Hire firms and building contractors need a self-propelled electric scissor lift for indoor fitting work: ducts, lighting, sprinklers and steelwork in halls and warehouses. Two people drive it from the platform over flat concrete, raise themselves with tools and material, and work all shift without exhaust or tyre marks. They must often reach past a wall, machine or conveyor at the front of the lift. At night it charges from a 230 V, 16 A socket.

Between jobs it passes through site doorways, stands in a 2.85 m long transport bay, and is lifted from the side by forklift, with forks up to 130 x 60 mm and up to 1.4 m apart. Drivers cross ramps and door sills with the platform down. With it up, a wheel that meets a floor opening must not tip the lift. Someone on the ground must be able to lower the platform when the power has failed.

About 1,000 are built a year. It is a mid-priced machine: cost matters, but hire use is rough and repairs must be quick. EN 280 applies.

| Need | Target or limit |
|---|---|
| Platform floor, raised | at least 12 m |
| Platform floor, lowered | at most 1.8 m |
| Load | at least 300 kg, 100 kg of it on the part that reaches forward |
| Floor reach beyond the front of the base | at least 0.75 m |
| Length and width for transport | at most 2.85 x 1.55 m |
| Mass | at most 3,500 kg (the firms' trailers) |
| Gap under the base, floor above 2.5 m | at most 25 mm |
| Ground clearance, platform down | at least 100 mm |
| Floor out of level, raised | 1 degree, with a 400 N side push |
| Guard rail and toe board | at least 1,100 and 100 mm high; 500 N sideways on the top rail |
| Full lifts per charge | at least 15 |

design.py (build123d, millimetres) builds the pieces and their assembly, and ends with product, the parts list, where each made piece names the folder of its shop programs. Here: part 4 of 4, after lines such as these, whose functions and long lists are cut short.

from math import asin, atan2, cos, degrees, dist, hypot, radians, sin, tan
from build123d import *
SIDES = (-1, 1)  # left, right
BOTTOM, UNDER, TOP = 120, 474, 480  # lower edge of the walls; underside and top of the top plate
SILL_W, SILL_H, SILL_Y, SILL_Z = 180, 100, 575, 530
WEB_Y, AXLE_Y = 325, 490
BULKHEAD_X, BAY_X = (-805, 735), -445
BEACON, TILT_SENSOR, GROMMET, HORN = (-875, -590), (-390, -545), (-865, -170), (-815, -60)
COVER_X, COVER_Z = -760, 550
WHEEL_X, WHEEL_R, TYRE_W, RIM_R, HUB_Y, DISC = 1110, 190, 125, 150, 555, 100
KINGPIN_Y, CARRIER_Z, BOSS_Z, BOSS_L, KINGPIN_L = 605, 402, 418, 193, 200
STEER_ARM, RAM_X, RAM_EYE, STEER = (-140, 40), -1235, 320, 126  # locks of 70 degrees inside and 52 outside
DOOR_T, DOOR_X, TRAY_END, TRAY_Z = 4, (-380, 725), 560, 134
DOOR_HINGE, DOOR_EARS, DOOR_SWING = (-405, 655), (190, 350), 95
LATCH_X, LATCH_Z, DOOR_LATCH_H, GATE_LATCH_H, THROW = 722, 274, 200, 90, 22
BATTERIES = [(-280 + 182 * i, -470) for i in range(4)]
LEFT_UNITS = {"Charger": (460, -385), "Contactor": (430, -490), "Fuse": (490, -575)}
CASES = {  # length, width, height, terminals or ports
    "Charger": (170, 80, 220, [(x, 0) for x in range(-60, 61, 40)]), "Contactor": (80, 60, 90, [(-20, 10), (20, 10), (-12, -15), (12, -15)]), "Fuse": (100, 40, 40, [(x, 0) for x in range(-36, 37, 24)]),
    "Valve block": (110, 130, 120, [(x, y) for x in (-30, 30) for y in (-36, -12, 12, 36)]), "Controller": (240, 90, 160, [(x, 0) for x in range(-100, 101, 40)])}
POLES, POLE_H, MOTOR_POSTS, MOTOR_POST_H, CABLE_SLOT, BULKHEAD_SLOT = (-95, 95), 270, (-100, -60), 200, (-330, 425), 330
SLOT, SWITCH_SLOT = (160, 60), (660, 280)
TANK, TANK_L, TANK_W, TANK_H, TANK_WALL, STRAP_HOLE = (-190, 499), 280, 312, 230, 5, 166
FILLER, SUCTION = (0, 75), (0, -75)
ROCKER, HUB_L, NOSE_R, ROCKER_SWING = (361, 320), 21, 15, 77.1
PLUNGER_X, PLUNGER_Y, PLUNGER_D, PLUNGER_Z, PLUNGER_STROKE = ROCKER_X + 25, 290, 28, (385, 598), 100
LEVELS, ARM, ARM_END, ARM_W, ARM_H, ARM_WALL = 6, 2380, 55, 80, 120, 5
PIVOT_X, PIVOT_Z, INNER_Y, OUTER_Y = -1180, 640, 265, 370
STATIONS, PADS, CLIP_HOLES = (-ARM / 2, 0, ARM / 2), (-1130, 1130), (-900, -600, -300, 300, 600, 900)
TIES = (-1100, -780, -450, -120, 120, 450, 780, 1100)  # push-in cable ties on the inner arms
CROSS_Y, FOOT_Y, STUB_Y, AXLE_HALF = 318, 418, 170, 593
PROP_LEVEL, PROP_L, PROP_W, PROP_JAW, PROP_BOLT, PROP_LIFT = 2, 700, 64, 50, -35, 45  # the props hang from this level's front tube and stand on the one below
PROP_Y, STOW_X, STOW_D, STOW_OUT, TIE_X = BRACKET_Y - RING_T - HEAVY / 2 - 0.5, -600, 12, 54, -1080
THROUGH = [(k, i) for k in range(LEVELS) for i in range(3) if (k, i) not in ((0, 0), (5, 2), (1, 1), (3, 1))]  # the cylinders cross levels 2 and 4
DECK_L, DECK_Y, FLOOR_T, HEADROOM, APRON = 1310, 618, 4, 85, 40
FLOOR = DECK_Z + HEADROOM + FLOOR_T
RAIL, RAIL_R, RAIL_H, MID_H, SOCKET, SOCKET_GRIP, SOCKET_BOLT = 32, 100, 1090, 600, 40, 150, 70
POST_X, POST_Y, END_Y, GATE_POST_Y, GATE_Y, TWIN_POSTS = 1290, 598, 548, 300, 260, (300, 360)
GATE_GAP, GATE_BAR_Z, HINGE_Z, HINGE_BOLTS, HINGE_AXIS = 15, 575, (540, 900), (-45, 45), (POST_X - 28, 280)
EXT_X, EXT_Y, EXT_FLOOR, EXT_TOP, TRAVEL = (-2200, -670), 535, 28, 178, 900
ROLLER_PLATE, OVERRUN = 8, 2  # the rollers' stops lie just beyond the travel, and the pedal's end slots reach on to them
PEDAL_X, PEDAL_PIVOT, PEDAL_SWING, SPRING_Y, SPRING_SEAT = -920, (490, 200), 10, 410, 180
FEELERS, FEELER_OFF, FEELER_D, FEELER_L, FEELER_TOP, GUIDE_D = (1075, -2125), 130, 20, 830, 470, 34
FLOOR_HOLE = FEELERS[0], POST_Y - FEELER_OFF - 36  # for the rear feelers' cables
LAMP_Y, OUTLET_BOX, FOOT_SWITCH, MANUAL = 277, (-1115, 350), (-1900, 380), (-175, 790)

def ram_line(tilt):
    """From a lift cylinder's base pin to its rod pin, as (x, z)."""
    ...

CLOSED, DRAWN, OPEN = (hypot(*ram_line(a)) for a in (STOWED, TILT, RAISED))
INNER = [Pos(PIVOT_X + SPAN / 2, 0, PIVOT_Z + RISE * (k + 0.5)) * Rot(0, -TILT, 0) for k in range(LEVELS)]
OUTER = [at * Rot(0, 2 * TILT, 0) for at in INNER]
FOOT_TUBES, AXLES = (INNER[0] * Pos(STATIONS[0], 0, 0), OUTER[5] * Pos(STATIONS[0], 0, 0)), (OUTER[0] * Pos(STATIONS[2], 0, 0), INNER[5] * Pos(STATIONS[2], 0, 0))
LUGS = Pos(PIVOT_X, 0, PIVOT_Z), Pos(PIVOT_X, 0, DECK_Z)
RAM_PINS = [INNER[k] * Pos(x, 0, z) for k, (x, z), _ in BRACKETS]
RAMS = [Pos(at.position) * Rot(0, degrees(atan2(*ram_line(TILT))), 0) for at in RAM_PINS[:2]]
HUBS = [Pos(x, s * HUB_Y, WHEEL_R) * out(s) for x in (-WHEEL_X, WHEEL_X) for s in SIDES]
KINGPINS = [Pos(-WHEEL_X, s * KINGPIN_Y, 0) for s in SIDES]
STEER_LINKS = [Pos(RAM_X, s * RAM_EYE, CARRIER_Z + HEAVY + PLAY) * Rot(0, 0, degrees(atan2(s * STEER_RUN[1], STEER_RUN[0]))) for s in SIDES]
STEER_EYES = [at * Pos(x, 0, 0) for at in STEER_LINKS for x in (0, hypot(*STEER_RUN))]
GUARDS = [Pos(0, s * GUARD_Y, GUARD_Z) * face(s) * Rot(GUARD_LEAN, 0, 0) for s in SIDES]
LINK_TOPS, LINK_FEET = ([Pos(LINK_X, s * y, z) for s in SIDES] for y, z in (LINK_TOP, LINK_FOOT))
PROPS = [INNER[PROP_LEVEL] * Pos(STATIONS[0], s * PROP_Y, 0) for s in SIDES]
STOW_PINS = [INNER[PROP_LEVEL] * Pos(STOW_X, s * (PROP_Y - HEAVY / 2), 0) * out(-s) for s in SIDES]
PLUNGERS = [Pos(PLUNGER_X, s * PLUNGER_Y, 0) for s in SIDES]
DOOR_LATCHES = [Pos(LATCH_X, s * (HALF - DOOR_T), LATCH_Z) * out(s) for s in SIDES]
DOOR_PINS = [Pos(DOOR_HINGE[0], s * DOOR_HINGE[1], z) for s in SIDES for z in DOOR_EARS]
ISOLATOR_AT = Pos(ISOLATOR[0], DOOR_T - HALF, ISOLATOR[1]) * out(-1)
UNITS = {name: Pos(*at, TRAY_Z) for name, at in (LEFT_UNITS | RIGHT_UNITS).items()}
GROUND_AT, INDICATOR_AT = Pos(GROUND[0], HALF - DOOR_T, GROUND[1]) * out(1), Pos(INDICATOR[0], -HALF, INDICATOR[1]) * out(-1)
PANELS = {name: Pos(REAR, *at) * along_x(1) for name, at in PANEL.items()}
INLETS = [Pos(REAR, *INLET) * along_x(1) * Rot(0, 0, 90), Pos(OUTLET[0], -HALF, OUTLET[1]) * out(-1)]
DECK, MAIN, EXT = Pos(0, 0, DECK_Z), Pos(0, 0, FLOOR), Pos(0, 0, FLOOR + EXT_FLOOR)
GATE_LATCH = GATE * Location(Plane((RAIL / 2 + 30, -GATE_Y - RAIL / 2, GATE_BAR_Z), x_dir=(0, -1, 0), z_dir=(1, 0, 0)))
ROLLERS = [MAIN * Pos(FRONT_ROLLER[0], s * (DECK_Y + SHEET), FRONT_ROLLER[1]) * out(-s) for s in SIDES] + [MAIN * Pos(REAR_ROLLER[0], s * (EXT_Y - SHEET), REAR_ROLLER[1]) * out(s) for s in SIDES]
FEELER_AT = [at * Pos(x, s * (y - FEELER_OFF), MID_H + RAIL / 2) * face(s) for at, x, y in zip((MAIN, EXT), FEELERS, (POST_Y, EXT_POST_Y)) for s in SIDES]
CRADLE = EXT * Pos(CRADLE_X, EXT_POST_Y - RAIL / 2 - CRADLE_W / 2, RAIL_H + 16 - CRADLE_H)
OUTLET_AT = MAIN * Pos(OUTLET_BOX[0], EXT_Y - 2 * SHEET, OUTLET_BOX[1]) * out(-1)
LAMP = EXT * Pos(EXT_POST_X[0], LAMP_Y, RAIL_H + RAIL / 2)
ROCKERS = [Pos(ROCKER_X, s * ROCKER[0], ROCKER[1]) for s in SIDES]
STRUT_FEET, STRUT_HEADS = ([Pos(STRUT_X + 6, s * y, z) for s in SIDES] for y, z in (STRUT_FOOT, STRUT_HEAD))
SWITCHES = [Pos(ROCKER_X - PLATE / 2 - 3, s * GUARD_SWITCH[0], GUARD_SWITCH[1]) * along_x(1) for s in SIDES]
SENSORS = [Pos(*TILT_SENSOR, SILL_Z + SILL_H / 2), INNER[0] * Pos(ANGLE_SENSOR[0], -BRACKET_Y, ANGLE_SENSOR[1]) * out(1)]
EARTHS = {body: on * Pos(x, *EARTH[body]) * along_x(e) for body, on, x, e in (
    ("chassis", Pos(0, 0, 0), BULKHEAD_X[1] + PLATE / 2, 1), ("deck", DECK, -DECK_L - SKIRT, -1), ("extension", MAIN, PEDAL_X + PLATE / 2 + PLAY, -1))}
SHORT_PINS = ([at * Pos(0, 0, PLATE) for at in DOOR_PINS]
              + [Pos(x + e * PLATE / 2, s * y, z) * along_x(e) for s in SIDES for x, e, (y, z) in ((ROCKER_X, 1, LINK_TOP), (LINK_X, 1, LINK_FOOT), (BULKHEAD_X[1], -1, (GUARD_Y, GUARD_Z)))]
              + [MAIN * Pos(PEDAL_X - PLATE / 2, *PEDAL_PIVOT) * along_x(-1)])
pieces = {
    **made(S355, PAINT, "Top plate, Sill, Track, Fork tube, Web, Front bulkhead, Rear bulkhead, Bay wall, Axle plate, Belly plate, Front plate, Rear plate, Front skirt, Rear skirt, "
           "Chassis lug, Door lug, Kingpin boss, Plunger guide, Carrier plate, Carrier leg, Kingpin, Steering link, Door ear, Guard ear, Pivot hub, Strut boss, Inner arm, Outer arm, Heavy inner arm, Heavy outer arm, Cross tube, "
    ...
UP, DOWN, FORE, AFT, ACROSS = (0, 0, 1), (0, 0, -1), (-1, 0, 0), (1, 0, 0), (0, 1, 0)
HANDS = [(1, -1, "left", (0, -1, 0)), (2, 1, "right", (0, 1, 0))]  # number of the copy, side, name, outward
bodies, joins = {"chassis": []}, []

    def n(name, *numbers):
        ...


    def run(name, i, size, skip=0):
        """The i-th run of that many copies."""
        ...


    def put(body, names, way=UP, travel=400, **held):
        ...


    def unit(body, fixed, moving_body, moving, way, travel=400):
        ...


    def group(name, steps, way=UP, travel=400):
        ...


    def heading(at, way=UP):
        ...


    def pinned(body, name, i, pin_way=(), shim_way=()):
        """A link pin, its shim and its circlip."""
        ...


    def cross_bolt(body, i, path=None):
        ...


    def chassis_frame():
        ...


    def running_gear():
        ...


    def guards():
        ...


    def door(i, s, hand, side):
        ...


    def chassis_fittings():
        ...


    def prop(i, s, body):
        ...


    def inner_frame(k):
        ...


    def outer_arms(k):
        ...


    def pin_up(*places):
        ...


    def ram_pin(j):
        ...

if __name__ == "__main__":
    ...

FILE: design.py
    def stack():
        steps = inner_frame(0) + put("chassis", n("Foot pin"), ACROSS, 1000) + cross_bolt("chassis", 33) + outer_arms(0) + pin_up((0, 1))
        for k in range(1, LEVELS):
            steps += inner_frame(k) + pin_up((k - 1, 0)) + (ram_pin(k // 2 + 1) if k in (2, 4) else []) + outer_arms(k) + pin_up((k, 1), (k, 2))
            if k == PROP_LEVEL:
                steps += [step for i, s, hand, _ in HANDS for step in prop(i, s, f"{hand} prop")]
            if k in (1, 3):
                i, ram = (1, "Lift") if k == 1 else (2, "Upper")
                steps += unit(f"barrel {i}", n(f"{ram} barrel"), f"rod {i}", n(f"{ram} rod"), UP, 1500) + ram_pin(i - 1)
        return steps

    def main_deck():
        d, floor = "deck", n("Floor")
        steps = put(d, floor) + put(d, n("Bearer", 1, 2), DOWN, weld=floor)
        steps += put(d, n("Track", 3, 4), DOWN, weld=floor) + put(d, run("Roller stop", 1, 4) + n("Roller cheek", 1, 2), weld=floor) + put(d, run("Tall socket", 1, 6) + n("Gate socket", 1, 2), weld=floor)
        steps += put(d, n("Deck front"), FORE, weld=floor + n("Bearer", 1, 2) + n("Tall socket", 1, 2))
        for i, s, hand, side in HANDS:
            board = n(f"{hand.title()} toe board")
            steps += put(d, n("Deck lug", i), DOWN, weld=floor + n("Deck front")) + put(d, n("Pin collar", 2 + i), (0, -s, 0), 100, weld=n("Deck lug", i))
            steps += put(d, board, side, weld=floor + n("Tall socket", i, i + 2)) + put(d, n("Roller track", i), (0, -s, 0), 200, weld=board + n("Roller stop", i, i + 2))
            steps += put(d, n("Rear toe plate", i), AFT, weld=n("Gate socket", i) + n("Tall socket", 2 + i, 4 + i))
        steps = [{"group": d, "steps": steps}, {"put": ["@" + d], "path": [[-260, 0, 0], [0, 0, 400]]}]
        steps += put(d, n("Foot pin", 2), ACROSS, 1150) + cross_bolt(d, 34, [(-80, 0, 0), (0, 0, -300)]) + group("deck rear", put(d, n("Deck rear")) + put(d, n("Deck strip"), DOWN, weld=n("Deck rear")), AFT)
        steps += put(d, n("Deck screw", 1, 2, 3)) + put(d, n("Lock nut", 15, 16, 17), DOWN, 20)
        steps += put(d, n("Floor grommet", 1, 2), UP, 30, snap=floor) + put(d, n("Earth screw", 2), FORE)
        for i, s, _, side in HANDS:
            steps += put(d, n("Pin cover", i), side) + put(d, run("Cover screw", i, 2), side) + put(d, run("Small nut", i, 2, 16), [(0, -20 * s, 0), (0, 0, -300)])
            beside = [(85, 0, 0), (0, -100 * s, 0), (0, 0, 400)]
            steps += put(d, n("Roller spacer", i), beside) + roller(i, beside) + put(d, n("Roller axle", i), side) + put(d, n("Front roller plate", i), side)
            steps += plate_screws(d, i, side) + put(d, n("Axle screw", i), side) + put(d, n("Glide", i), (0, -s, 0)) + put(d, n("Glide screw", i), side)
        return steps

    def plate_screws(body, i, nut_side):
        return put(body, run("Plate screw", i, 4), [-v for v in nut_side]) + put(body, run("Small nut", i, 4), nut_side)

    def roller(i, path):
        body = f"roller {i}"
        return [{"group": body, "steps": put(body, n("Roller", i)) + put(body, n("Roller bush", i), ACROSS, press=n("Roller", i))}, {"put": ["@" + body], "path": path}]

    def corner_clip(body, i):
        return put(body, n("Corner clip", 2 * i - 1), FORE, 30) + put(body, n("Clip bolt", i), FORE, 60) + put(body, n("Corner clip", 2 * i), AFT, 30) + put(body, n("Clip nut", i), AFT, 20)

    def bolted_rail(body, *numbers):
        return put(body, n("Rail bolt", *numbers), FORE, 60) + put(body, n("Lock nut", *numbers), AFT, 20)

    def feeler(body, i):
        return put(f"feeler {i}", n("Feeler rod", i), UP, 900) + put(body, n("Wing screw", i), AFT, 30) + put(f"feeler {i}", n("Feeler head", i))

    def feeler_mount(body, i, rail):
        return put(body, n("Feeler arm", i), UP, 200, weld=rail) + put(body, n("Feeler guide", i), weld=n("Feeler arm", i))

    def extension():
        e, tray = "extension", n("Extension tray")
        steps = put(e, tray) + put(e, run("Extension rib", 1, 5), DOWN, weld=tray) + put(e, run("Socket foot", 1, 4) + n("Extension beam", 1, 2), weld=tray) + put(e, n("Front toe plate"), FORE, weld=tray)
        for i in (1, 2):
            foot, wall = n("Socket foot", i), n("Front toe plate")
            steps += put(e, n("Short socket", i), weld=tray + foot + wall) + put(e, n("Short socket", i + 2), weld=tray + n("Socket foot", i + 2)) + put(e, n("Short socket", i + 4), weld=foot + wall)
        steps += put(e, n("Pedal cheek") + n("Spring peg") + n("Outlet plate"), weld=tray) + put(e, n("Pedal spring"))
        steps += put(e, n("Foot switch")) + put(e, run("Unit bolt", 8, 2), DOWN) + put(e, n("Outlet box"), HANDS[0][3]) + put(e, run("Unit bolt", 9, 2), ACROSS)
        steps += put(e, n("Earth screw", 3), FORE, 30) + [step for i, s, _, _ in HANDS for step in put(e, n("Rear roller plate", i), (0, -s, 0)) + plate_screws(e, i + 2, (0, -s, 0))]
        steps = group(e, steps, UP, 700)
        steps += group("pedal", put("pedal", n("Pedal lever")) + put("pedal", n("Pedal tread"), weld=n("Pedal lever"))) + pinned(e, "Short pin", len(SHORT_PINS))
        for i, s, hand, side in HANDS:
            hoop, mid = n("Extension rail", i), n("Extension mid rail", i)
            steps += roller(i + 2, [(0, 400 * s, 0)]) + put(e, n("Roller screw", i), side) + put(e, n("Roller nut", i), (0, -s, 0))
            steps += put(e, n("Glide", i + 2), [(60, 0, 0), (0, -100 * s, 0), (0, 0, 400)]) + put(e, n("Glide bolt", i), (0, -s, 0))
            steps += group(f"{hand} extension rail", put(e, hoop) + put(e, mid, side, weld=hoop) + put(e, n("Upper post", 4 + i), side, weld=hoop + mid) + feeler_mount(e, i + 2, mid))
        hoop, mid = n("Front rail"), n("Front mid rail")
        steps += group("front rail", put(e, hoop) + put(e, mid, FORE, weld=hoop) + put(e, n("Lower post", 1, 2), FORE, weld=mid) + put(e, n("Manual plate"), AFT, weld=mid)
                       + put(e, n("Manual box"), FORE) + put(e, run("Cover screw", 2, 4), AFT) + put(e, n("Rail sleeve", 3)) + put(e, n("Work lamp")) + put(e, n("Lock nut", 20), DOWN, 60), UP, 1200)
        steps += bolted_rail(e, *range(9, 15)) + corner_clip(e, 3) + corner_clip(e, 4) + feeler(e, 3) + feeler(e, 4) + put(e, n("Rail sleeve", 1, 2), HANDS[0][3])
        steps += group("controls", put(e, n("Cradle")) + put(e, n("Cradle side", 1, 2), weld=n("Cradle")) + put(e, n("Control box"), AFT) + put(e, run("Unit bolt", 7, 2), DOWN), HANDS[0][3])
        return steps + put(e, n("Mounting bolt", 1, 2), HANDS[0][3], 50) + put(e, n("Lock nut", 18, 19), ACROSS)

    def main_rails():
        d, g, steps = "deck", "gate", []
        for i, s, hand, side in HANDS:
            hoop, mid, end, post = n("Side rail", i), n("Side mid rail", i), n("End rail", i), n("Latch post" if s < 0 else "Hinge post")
            steps += group(f"{hand} rail", put(d, hoop) + put(d, mid, side, weld=hoop) + put(d, run("Upper post", i, 2) + run("Anchor", i, 2), side, weld=hoop + mid) + feeler_mount(d, i, mid))
            steps += group(f"{hand} end rail", put(d, end) + put(d, post, AFT, weld=end) + put(d, n("End mid rail", i), AFT, weld=end + post)) + feeler(d, i)
        hoop = n("Gate hoop")
        leaf = put(g, hoop) + put(g, n("Gate bar"), AFT, weld=hoop) + put(g, n("Gate arch"), AFT, weld=hoop + n("Gate bar")) + put(g, n("Kick plate"), AFT, weld=hoop) + put(g, n("Gate stop"), FORE, weld=hoop)
        leaf += put(g, run("Hinge sleeve", 2, 4), FORE) + put(g, run("Latch sleeve", 1, 4), AFT)
        leaf += unit(d, n("Post leaf", 1, 2), g, n("Gate leaf", 1, 2), FORE) + put(g, run("Gate bolt", 2, 4), FORE) + put(g, run("Gate nut", 2, 4), AFT)
        steps += bolted_rail(d, *range(1, 9)) + corner_clip(d, 1) + corner_clip(d, 2) + put(d, run("Hinge sleeve", 1, 4), FORE) + group(g, leaf, FORE, 150) + put(d, run("Gate bolt", 1, 4), FORE, 50) + put(d, run("Gate nut", 1, 4), AFT)
        return steps + unit(g, n("Gate latch"), "gate latch", n("Gate latch bolt"), AFT) + put(g, run("Gate bolt", 3, 4), FORE, 50)

    def ladder():
        c, stringers = "chassis", n("Stringer", 1, 2)
        steps = put(c, stringers) + put(c, run("Tread", 1, 4), AFT, weld=stringers) + put(c, n("Ladder plate"), FORE, weld=stringers)
        return put(c, run("Counterweight", 1, 4), AFT) + put(c, run("Weight bolt", 1, 8), DOWN, 40) + group("ladder", steps, AFT) + put(c, run("Ladder bolt", 1, 4), AFT, 35) + put(c, run("Ladder nut", 1, 4), FORE, 25)

    order = (chassis_frame() + chassis_fittings() + guards() + running_gear() + [step for hand in HANDS for step in door(*hand)]
             + stack() + ladder() + main_deck() + extension() + main_rails())

    # Joints
    def joint(name, kind, on, moves, at, axis, **more):
        return {"name": name, "type": kind, "on": on, "moves": moves, "at": list(at.position), "axis": list(axis), **more}

    def loop(a, b, at, axis=ACROSS):
        return {"between": [a, b], "at": list(at.position), "axis": list(axis)}

    def stop(name, at, *between):
        return {"joint": name, "at": at, "between": list(between)}

    PROP_TILT = degrees(asin((PROP_L + PROP_LIFT) / ARM))  # so far the stack is raised to let the props down; then it is lowered onto them
    LOW, HIGH, PROP_CLEAR = CLOSED - DRAWN, OPEN - DRAWN, hypot(*ram_line(PROP_TILT)) - DRAWN
    TOUCH, FOLDED, LOCKED = LOW + 63, *({f"{hand} rocker": angle for _, _, hand, _ in HANDS} for angle in (74, 0))
    joints = [joint("foot pivot", "hinge", "chassis", "inner 1", LUGS[0], ACROSS)]
    loops = [loop("lower sliders", "outer 1", AXLES[0]), loop("upper sliders", "inner 6", AXLES[1])]
    for k in range(1, LEVELS + 1):
        joints.append(joint(f"cross {k}", "hinge", f"inner {k}", f"outer {k}", INNER[k - 1], ACROSS))
        joints.append(joint(f"front pivot {k}", "hinge", f"outer {k}", f"inner {k + 1}" if k < LEVELS else "deck", OUTER[k - 1] * Pos(STATIONS[0], 0, 0), ACROSS))
    loops += [loop(f"inner {k}", f"outer {k + 1}", OUTER[k] * Pos(STATIONS[2], 0, 0)) for k in range(1, LEVELS)]
    joints += [
        *[joint(f"base pin {i}", "hinge", f"inner {2 * i - 1}", f"barrel {i}", RAMS[i - 1], ACROSS) for i in (1, 2)],
        joint("lift", "slide", "barrel 1", "rod 1", RAMS[0], heading(RAMS[0]), range=[LOW, HIGH], after=FOLDED, holds_by=["Lift barrel-1", "Lift rod-1"]),
        joint("upper stroke", "slide", "barrel 2", "rod 2", RAMS[1], heading(RAMS[1])),
        joint("lower track", "slide", "chassis", "lower sliders", AXLES[0], AFT),
        joint("upper track", "slide", "deck", "upper sliders", AXLES[1], AFT),
        joint("steer", "slide", "chassis", "steering rod", Pos(RAM_X, 0, CARRIER_Z), ACROSS, range=[-STEER, STEER], holds_by=["Steering barrel-1", "Steering rod-1"]),
        joint("pedal", "hinge", "extension", "pedal", SHORT_PINS[-1], AFT, range=[0, PEDAL_SWING]),
        joint("extend", "slide", "deck", "extension", ROLLERS[2], AFT, range=[-OVERRUN, TRAVEL + OVERRUN], after={"pedal": PEDAL_SWING}, holds_by=["Pedal lever-1", "Right toe board-1"]),
        joint("gate latch", "slide", "gate", "gate latch", GATE_LATCH, ACROSS, range=[0, THROW], holds_by=["Gate latch-1", "Gate latch bolt-1"]),
        joint("gate", "hinge", "deck", "gate", MAIN * Pos(*HINGE_AXIS), DOWN, range=[0, 90], after={"gate latch": THROW}, holds_by=["Gate latch bolt-1", "Latch post-1"])]
    stops = [stop("lift", LOW, "Pad-1", "Heavy outer arm-3"), stop("lift", HIGH, "Lift barrel-1", "Lift rod-1"), stop("pedal", 0, "Pedal lever-1", "Right toe board-1"),
             stop("pedal", PEDAL_SWING, "Pedal lever-1", "Spring peg-1"), stop("extend", -OVERRUN, "Roller-3", "Roller stop-1"), stop("extend", TRAVEL + OVERRUN, "Roller-3", "Roller stop-3"),
             stop("gate", 0, "Gate stop-1", "Latch post-1"), stop("gate", 90, "Gate leaf-1", "Post leaf-1"), *[stop("steer", s * STEER, "Steering barrel-1", "Steering rod-1") for s in SIDES]]
    followers, springs = [], [{"copy": "Pedal spring-1", "from": ["extension", [PEDAL_X, SPRING_Y, FLOOR + EXT_FLOOR]], "to": ["pedal", [PEDAL_X, SPRING_Y, FLOOR + SPRING_SEAT]]}]

    for i, s, hand, side in HANDS:
        door_body, guard, link, rocker, plunger, stay = (f"{hand} {name}" for name in ("door", "guard", "guard link", "rocker", "plunger", "prop"))
        joints += [
            joint(f"{hand} kingpin", "hinge", "chassis", f"{hand} carrier", KINGPINS[i - 1] * Pos(0, 0, SILL_Z), UP),
            joint(f"{hand} link", "hinge", "steering rod", f"{hand} link", STEER_LINKS[i - 1], UP),
            joint(f"{hand} front wheel", "hinge", f"{hand} carrier", f"{hand} front wheel", HUBS[i - 1], ACROSS),
            joint(f"{hand} rear wheel", "hinge", "chassis", f"{hand} rear wheel", HUBS[i + 1], ACROSS),
            joint(plunger, "slide", "chassis", plunger, PLUNGERS[i - 1] * Pos(0, 0, UNDER), DOWN, range=[0, PLUNGER_STROKE]),
            joint(rocker, "hinge", "chassis", rocker, ROCKERS[i - 1], (s, 0, 0), range=[0, ROCKER_SWING]),
            joint(link, "hinge", rocker, link, LINK_TOPS[i - 1], AFT),
            joint(guard, "hinge", "chassis", guard, GUARDS[i - 1], (-s, 0, 0)),
            joint(stay, "hinge", f"inner {PROP_LEVEL + 1}", stay, PROPS[i - 1], ACROSS, range=[0, 90 + PROP_TILT], after={"lift": PROP_CLEAR, f"{stay} pin": STOW_OUT / 2}, holds_by=[f"Stow pin-{i}", f"Rod bracket-{i}"]),
            joint(f"{stay} pin", "slide", stay, f"{stay} pin", STOW_PINS[i - 1], (0, -s, 0), range=[0, STOW_OUT], comes_out=True),
            joint(f"{hand} latch", "slide", door_body, f"{hand} latch", DOOR_LATCHES[i - 1], FORE, range=[0, THROW], holds_by=[f"Door latch-{i}", f"Door latch bolt-{i}"]),
            joint(door_body, "hinge", "chassis", door_body, DOOR_PINS[2 * i - 1], (0, 0, s), range=[0, DOOR_SWING], after={f"{hand} latch": THROW}, holds_by=[f"Door latch bolt-{i}", "Rear bulkhead-1"])]
        loops += [loop(f"rod {i}", f"inner {2 * i + 1}", RAM_PINS[i + 1]), loop(f"{hand} link", f"{hand} carrier", STEER_EYES[2 * i - 1], UP), loop(link, guard, LINK_FEET[i - 1], AFT)]
        stops += [stop(door_body, 0, f"{hand.title()} tray-1", f"Web-{i}"), stop(door_body, DOOR_SWING, f"Door ear-{2 * i}", f"Front skirt-{i}"), stop(plunger, 0, f"Plunger-{i}", f"Plunger guide-{i}"),
                  stop(stay, 0, f"Prop-{i}", "Bracket tie-1"), stop(stay, 90 + PROP_TILT, f"Prop-{i}", f"Cross tube-{THROUGH.index((PROP_LEVEL - 1, 0)) + 1}")]
        stops += [stop(rocker, 0, f"Rocker-{i}", f"Plunger-{i}"), stop(rocker, ROCKER_SWING, f"Guard-{i}", "Rear bulkhead-1")]
        followers += [{"joint": plunger, "between": [f"Plunger-{i}", f"Striker-{i}"], "toward": -1}]
        springs += [{"copy": f"Gas strut-{i}", "from": [rocker, list(STRUT_FEET[i - 1].position)], "to": ["chassis", list(STRUT_HEADS[i - 1].position)]},
                    {"copy": f"Plunger spring-{i}", "from": ["chassis", [PLUNGER_X, s * PLUNGER_Y, BOTTOM]], "to": [plunger, [PLUNGER_X, s * PLUNGER_Y, PLUNGER_Z[0]]]}]
    FEELER_ENDS = ([("deck", FEELER_L - FEELER_TOP - MID_H - RAIL / 2, "Feeler rod", "Floor-1")] * 2
                   + [("extension", -107.4, "Feeler head", "Front rail-1")] * 2)  # how far each feeler drops, and what meets there
    for i, (body, drop, piece, seat) in enumerate(FEELER_ENDS, 1):
        joints += [joint(f"roller {i}", "hinge", body, f"roller {i}", ROLLERS[i - 1], ACROSS),
                   joint(f"feeler {i}", "slide", body, f"feeler {i}", FEELER_AT[i - 1], UP, range=[drop, 520], comes_out=True, holds_by=[f"Wing screw-{i}", f"Feeler rod-{i}"])]
        stops.append(stop(f"feeler {i}", drop, f"{piece}-{i}", seat))

    # Cables and hoses
    def along(body, *points, on=Pos(0, 0, 0), way=None):
        return [(body, (on * Pos(*at)).position, way and Vector(heading(on, way))) for at in points]

    def end(body, at, way=UP):
        """A terminal or port, and the way out of it."""
        return [(body, at.position, Vector(heading(at, way)))]

    def post(name, i):
        _, _, height, posts = CASES[name]
        return end("left door" if name in LEFT_UNITS else "right door", UNITS[name] * Pos(*posts[i], height + 16))

    def pole(i, j):
        return end("left door", Pos(*BATTERIES[i], TRAY_Z) * Pos(0, POLES[j], POLE_H))

    def to_feeler(i, route):  # from the guide to the head it is a coiled lead, drawn straight
        at = FEELER_AT[i - 1]
        return route + along("deck" if i < 3 else "extension", (0, -36, 100), on=at), end(f"feeler {i}", at * Pos(0, -11, FEELER_TOP + 20), (0, -1, 0))

    def cable(d, start, route, finish, colour="black"):
        way = start + route + [(body, at, -leaving) for body, at, leaving in finish]
        ways = [own or (after[1] - before[1]).normalized() for before, (_, _, own), after in zip(way[:1] + way, way, way[1:] + way[-1:])]
        return {"d": d, "finish": f"{colour} rubber", "through": [[body, list(at), list(to)] for (body, at, _), to in zip(way, ways)]}

    def out_of_door(s, x):
        """Tied over the tray, then in a free loop past the hinge, which pays out as the door opens, and through the web."""
        slot, z = CABLE_SLOT
        tray, loop = ((x, 490), (0, 490), (-130, 460), (-230, 490), (-280, 590), (-355, 640)), ((-422, 570), (-400, 460))
        return (along("right door" if s > 0 else "left door", *[(u, s * v, z + 10) for u, v in tray])
                + along("chassis", *[(u, s * v, z + 5) for u, v in loop], (slot, s * WEB_Y, z), (slot + 10, s * 150, z - 30)))

    def up_the_stack(z):
        """Between the right inner and outer arms: tied to the inner ones, in the outer ones' guides, and in a loose turn round each pivot."""
        way, turn = [], 58
        for kind, k, start, finish in ARMS:
            y, level = (CROSS_Y - 7.5, z) if kind == "inner" else (CROSS_Y + 6.5, z - 28)
            e, a, b = 1 if finish > start else -1, STATIONS[start + 1], STATIONS[finish + 1]
            ties = sorted([(x, y, level) for x in TIES if min(a, b) < x < max(a, b)] + [(0, y, -turn)] * bool(start and finish), reverse=e < 0)
            body, at = f"{kind} {k}", (INNER if kind == "inner" else OUTER)[k - 1]
            way += along(body, (a, y, turn), (a + e * 50, y, 45), on=at) + along(body, *ties, (b, y, -turn), on=at, way=(e, 0, 0)) + along(body, (b + e * turn, CROSS_Y, 0), on=at)
        return ON_TOP + along("chassis", (-1000, -120, 575), (-1200, 120, 565), (-1275, 220, 595), (-1260, CROSS_Y - 7.5, 650)) + way[:-1]

    def in_the_arms(i, y, z):
        """Inside the right arms' tubes to the rear of the frame that carries cylinder i; sleeved bights join their open ends, out over one boss and in under the next."""
        way = ON_TOP + along("chassis", (-1000, -120, 575), (-1200, 100, 570), (-1300, 200, 590))
        for body, at, middle, e, entry in (("inner 1", INNER[0], INNER_Y, 1, z), ("outer 2", OUTER[1], OUTER_Y, -1, -z), ("inner 3", INNER[2], INNER_Y, 1, -z))[:2 * i - 1]:
            way += along(body, *[(e * x, middle + y, entry if x < 0 else z) for x in (-1260, *STATIONS, 1260)], on=at, way=(e, 0, 0)) + along(body, (e * 1335, CROSS_Y + y, -z), on=at)
        return way[:-1] + along(f"inner {2 * i - 1}", (1300, 210, 20), (1270, 140, -30), (1120, 110, -80), on=INNER[2 * i - 2])

    def to_valve(i, route, y, port, way=ACROSS):
        route = route + (in_the_arms(1, y, 46) if i == 1 else in_the_arms(2, -y, 36))
        return route + along(f"barrel {i}", (75, 80, 30), (52, 52, 500), (70, 70, 1000), on=RAMS[i - 1]), end(f"barrel {i}", RAMS[i - 1] * Pos(*port), way)

    ARMS = [("inner", 1, -1, 0), ("outer", 1, 0, -1), ("inner", 2, -1, 0), ("outer", 2, 0, -1), ("inner", 3, -1, 1),
            ("outer", 4, 1, 0), ("inner", 4, 0, 1), ("outer", 5, 1, 0), ("inner", 5, 0, 1), ("outer", 6, 1, -1)]  # arm, level, from, to: -1 front, 0 middle, 1 rear
    LEFT, RIGHT, VALVES = out_of_door(-1, 330), out_of_door(1, 150), out_of_door(1, 420)
    FORWARD, REARWARD = (along("chassis", (x - e * 200, 0, BULKHEAD_SLOT), (x, 0, BULKHEAD_SLOT)) for x, e in zip(BULKHEAD_X, SIDES))
    ON_TOP = FORWARD + along("chassis", (*GROMMET, UNDER - 40), (*GROMMET, COVER_Z + 10))
    TO_PANEL = REARWARD + along("chassis", (850, 150, 400), (860, 520, 440), (1130, 540, 435))
    TO_DECK = along("deck", (-1255, CROSS_Y, -58), on=DECK)
    FESTOON = along("extension", (-1540, 552, 350), (-1770, 550, 490), on=EXT)  # a free loop between the two rails; its tie on the extension runs evenly to either side of the deck's post
    TO_HANDSET = FESTOON + along("extension", (-1835, 545, 600), (-1740, 480, 740), on=EXT)
    TO_SOCKET = FESTOON + along("extension", (-1835, 520, 530), (-1770, 480, 570), (-1400, 490, 560), (-1300, 480, 380), on=EXT)
    UP_THE_POST = along("deck", (-1320, 350, -62), (-1340, 450, -55), (-1335, 585, 30), (-1335, 580, 400), (-1310, 555, 560), on=DECK)
    UNDER_DECK = (-1290, 300, -55), (-1265, 300, 10), (-1275, 400, 40), (-1240, 440, 62), (-1100, 440, 70), (-800, 435, 70), (700, FLOOR_HOLE[1], 70), (FLOOR_HOLE[0] - 80, FLOOR_HOLE[1], 50), (*FLOOR_HOLE, HEADROOM), (*FLOOR_HOLE, 250)
    SIGNALS, HANDSET = post("Controller", 0), end("extension", CRADLE * Pos(115, 0, 50), AFT)
    BREAKER = [end("left door", ISOLATOR_AT * Pos(35, y, -52), DOWN) for y in (-20, 20)]
    MOTOR = [end("right door", UNITS["Pump unit"] * Pos(x, 0, MOTOR_POST_H)) for x in MOTOR_POSTS]
    PUMP = [end("right door", UNITS["Pump unit"] * Pos(190, y, 145)) for y in (-20, 20)]
    FILTER = [end("right door", Pos(*TANK, TRAY_Z + TANK_H) * Pos(*SUCTION) * Pos(0, y, 35)) for y in (-12, 12)]
    PANEL_BACKS = {name: end("chassis", at * Pos(0, 0, -depth), DOWN) for (name, at), depth in zip([*PANELS.items(), *zip(("inlet", "outlet"), INLETS)], (47, 16, 47, 40, 40))}
    BASE, FROM_BASE = [end("right door", GROUND_AT * Pos(x, -40, -70), DOWN) for x in (-45, -15, 15, 45)], out_of_door(1, 330)
    EARTHED = {body: end(body, at * Pos(0, 0, 3.3)) for body, at in EARTHS.items()}
    SOCKET_BOX = end("extension", OUTLET_AT * Pos(-90, 0, 60), FORE)
    cables = [
        # Batteries in series, isolator, fuse, contactor, controller, pump motor, charger
        *[cable(12, pole(i, 1 - i % 2), [], pole(i + 1, 1 - i % 2)) for i in range(3)],
        cable(12, pole(3, 0), along("left door", (390, -560, 400)), BREAKER[1], "red"), cable(12, BREAKER[0], [], post("Fuse", 0), "red"),
        cable(12, post("Fuse", 1), [], post("Contactor", 1), "red"), cable(12, post("Contactor", 0), LEFT + RIGHT[::-1], post("Controller", 5), "red"),
        cable(12, pole(0, 0), LEFT[5:] + RIGHT[::-1], post("Controller", 4)),
        cable(12, post("Controller", 2), along("right door", (130, 520, 380)), MOTOR[0]), cable(12, post("Controller", 3), along("right door", (160, 520, 380)), MOTOR[1], "red"),
        cable(6, post("Charger", 1), along("left door", (500, -490, 410)), post("Fuse", 2), "red"), cable(6, post("Charger", 0), LEFT[:2], pole(0, 0)),
        cable(9, PANEL_BACKS["inlet"], along("chassis", (1000, -200, 380)) + REARWARD[::-1] + LEFT[::-1], post("Charger", 2)),
        cable(4, post("Charger", 3), along("left door", (530, -540, 380), (500, -570, 260)), end("left door", INDICATOR_AT * Pos(0, 0, -45), DOWN)),
        # Control fuse, rear stop, the ground control's stop and key, and the platform's stop lie in series. They feed the controller
        # and one end of the contactor's coil, whose other end the controller switches to minus. At "ground", the key cuts the joystick out
        cable(5, post("Fuse", 3), LEFT + TO_PANEL, PANEL_BACKS["stop"], "red"), cable(5, BASE[3], FROM_BASE + TO_PANEL, PANEL_BACKS["stop"], "red"),
        cable(10, BASE[1], FROM_BASE + up_the_stack(-5.5) + TO_DECK + UP_THE_POST + TO_HANDSET, HANDSET), cable(8, BASE[0], along("right door", (200, 560, 380)), SIGNALS),
        cable(5, BASE[2], FROM_BASE + LEFT[::-1], post("Contactor", 2), "red"), cable(5, SIGNALS, RIGHT + LEFT[::-1], post("Contactor", 3)),
        # Earth
        cable(4, PANEL_BACKS["inlet"], [], EARTHED["chassis"], "green"), cable(4, PANEL_BACKS["outlet"], along("chassis", (850, -520, 430), (850, -250, 425)), EARTHED["chassis"], "green"),
        cable(4, SOCKET_BOX, along("extension", (-1250, 480, 200), (-1100, 495, 70), on=EXT), EARTHED["extension"], "green"),
        cable(4, EARTHED["deck"], UP_THE_POST[2:] + TO_SOCKET, SOCKET_BOX, "green"),
        # Feed, return and signals of each unit are drawn as one multi-core cable
        cable(8, SIGNALS, along("right door", (300, 520, 400)), post("Valve block", 7)),
        *[cable(5, SIGNALS, RIGHT + along("chassis", (500, s * 120, 330), *[(SWITCH_SLOT[0], s * y, 250) for y in (270, 355)]), end("chassis", at * Pos(0, 0, -50), DOWN)) for s, at in zip(SIDES, SWITCHES)],
        cable(5, SIGNALS, RIGHT + in_the_arms(1, 21, 46) + along("inner 1", (1050, -40, -30), (800, -120, -50), on=INNER[0]), end("inner 1", SENSORS[1] * Pos(45, 0, 30), AFT)),
        *[cable(16, post("Controller", 1), RIGHT + FORWARD + along("chassis", (-1000, s * 120, 450), (-1140, s * 180, 340)), end(f"{hand} carrier", Pos(-WHEEL_X, s * 510, WHEEL_R + 69))) for i, s, hand, _ in HANDS],
        cable(6, SIGNALS, RIGHT + ON_TOP, end("chassis", Pos(*HORN, COVER_Z) * Pos(0, -20, 15), (0, -1, 0))),
        cable(6, SIGNALS, RIGHT + ON_TOP + along("chassis", (GROMMET[0], -330, 568)), end("chassis", Pos(*BEACON, 595) * Pos(0, 44), ACROSS)),
        cable(6, SIGNALS, RIGHT + ON_TOP + along("chassis", (GROMMET[0], -330, 568), (-700, -480, 595)), end("chassis", Pos(*TILT_SENSOR, 610) * Pos(-45, 0), FORE)),
        cable(5, SIGNALS, RIGHT + TO_PANEL + along("chassis", (1220, 575, 410)), PANEL_BACKS["alarm"]),
        *[cable(6, SIGNALS, *to_valve(i, RIGHT, 5, (120, 18, 1110))) for i in (1, 2)],
        cable(9, PANEL_BACKS["outlet"], along("chassis", (850, -520, 430), (850, -150, 400)) + REARWARD[::-1] + up_the_stack(5.5) + TO_DECK + UP_THE_POST + TO_SOCKET, SOCKET_BOX),
        # On the platform
        cable(6, HANDSET, along("extension", (-1790, 470, 700), (-1900, 470, 580), (-2060, 460, 520), (-2080, 440, 120), on=EXT), end("extension", EXT * Pos(*FOOT_SWITCH) * Pos(-85, 0, 25), FORE)),
        cable(5, HANDSET, along("extension", (-1790, 470, 780), (-2110, 485, 790), (-2140, 450, 1060), on=EXT), end("extension", LAMP * Pos(0, 15, 25), ACROSS)),
        *[cable(4, HANDSET, *to_feeler(i + 2, along("extension", (-1790, 470, 700), (-2050, 330, 640), (-2110, s * 320, 660), on=EXT))) for i, s, _, _ in HANDS],
        *[cable(4, HANDSET, *to_feeler(i, (UP_THE_POST + TO_HANDSET)[::-1] + along("deck", *[(x, s * y, z) for x, y, z in UNDER_DECK], on=DECK))) for i, s, _, _ in HANDS],
        # Oil: tank, pump, valve block, cylinders, and their rod sides back to the tank; pull cables open both lowering valves without current
        cable(20, FILTER[0], along("right door", (100, 380, 420)), PUMP[0]), cable(14, PUMP[1], [], post("Valve block", 2)), cable(14, post("Valve block", 0), along("right door", (100, 405, 440)), FILTER[1]),
        *[cable(12, post("Valve block", 3 + i), VALVES + FORWARD + along("chassis", (-1050, s * 140, 380)), end("chassis", Pos(RAM_X + 32.5, s * 140, CARRIER_Z), AFT)) for i, s, _, _ in HANDS],
        *[cable(12, post("Valve block", 2 * i - 1), *to_valve(i, VALVES, -19, (70, 35, 1085))) for i in (1, 2)],
        *[cable(10, post("Valve block", 6), *to_valve(i, VALVES, -6, (70, 35, 1135))) for i in (1, 2)],
        *[cable(5, PANEL_BACKS["lower"], *to_valve(i, along("chassis", (1000, 200, 380)) + REARWARD[::-1], 13, (145, 0, 1110), AFT)) for i in (1, 2)]]

    product = {
        "name": "Electric scissor lift",
        "yearly": 1000,
        "pieces": pieces, "bodies": bodies, "joins": joins, "joints": joints, "loops": loops, "stops": stops, "order": order,
        "followers": followers, "springs": springs, "cables": cables,
        "rolls": {"along": [1, 0, 0], "wheels": [[f"{hand} {axle} wheel", f"Tyre-{i + j}"] for axle, j in (("front", 0), ("rear", 2)) for i, _, hand, _ in HANDS]},
        "carries": [{"on": ["Floor-1"], "newtons": 2260}, {"on": ["Extension tray-1"], "newtons": 1180}],  # 350 kg, 120 of them on the extension
        "spec": {"size": [None, 1400, None], "grams": 3900000, "volts": 24, "watts": 4500,
                 "work": [{"drive": "steer", "by": "fluid", "out": "right kingpin", "travel": 120, "newtons": 285000, "rated": 9400}],
                 "loads": [{"on": "Side rail-1", "newtons": 500, "way": [0, -1, 0], "at": [0, -POST_Y, FLOOR + RAIL_H]},
                           {"on": "Anchor-2", "newtons": 3000, "way": [0, 1, 0]}]},
        "show": [{"move": {"lift": TOUCH}, "seconds": 0.5}, {"move": {"lift": LOW, **FOLDED}, "seconds": 0.5}, {"move": {"steer": 100}, "seconds": 0.3},
                 {"move": {"steer": 0, "roll": -600}, "seconds": 0.8}, {"light": True, "seconds": 0.2}, {"move": {"lift": TOUCH, **LOCKED}, "seconds": 0.4},
                 {"move": {"lift": 700}, "seconds": 1.3}, {"move": {"pedal": PEDAL_SWING}, "seconds": 0.2}, {"move": {"extend": TRAVEL}, "seconds": 0.6},
                 {"move": {"extend": 0}, "seconds": 0.6}, {"move": {"pedal": 0, "lift": 0}, "seconds": 0.8}],
    }
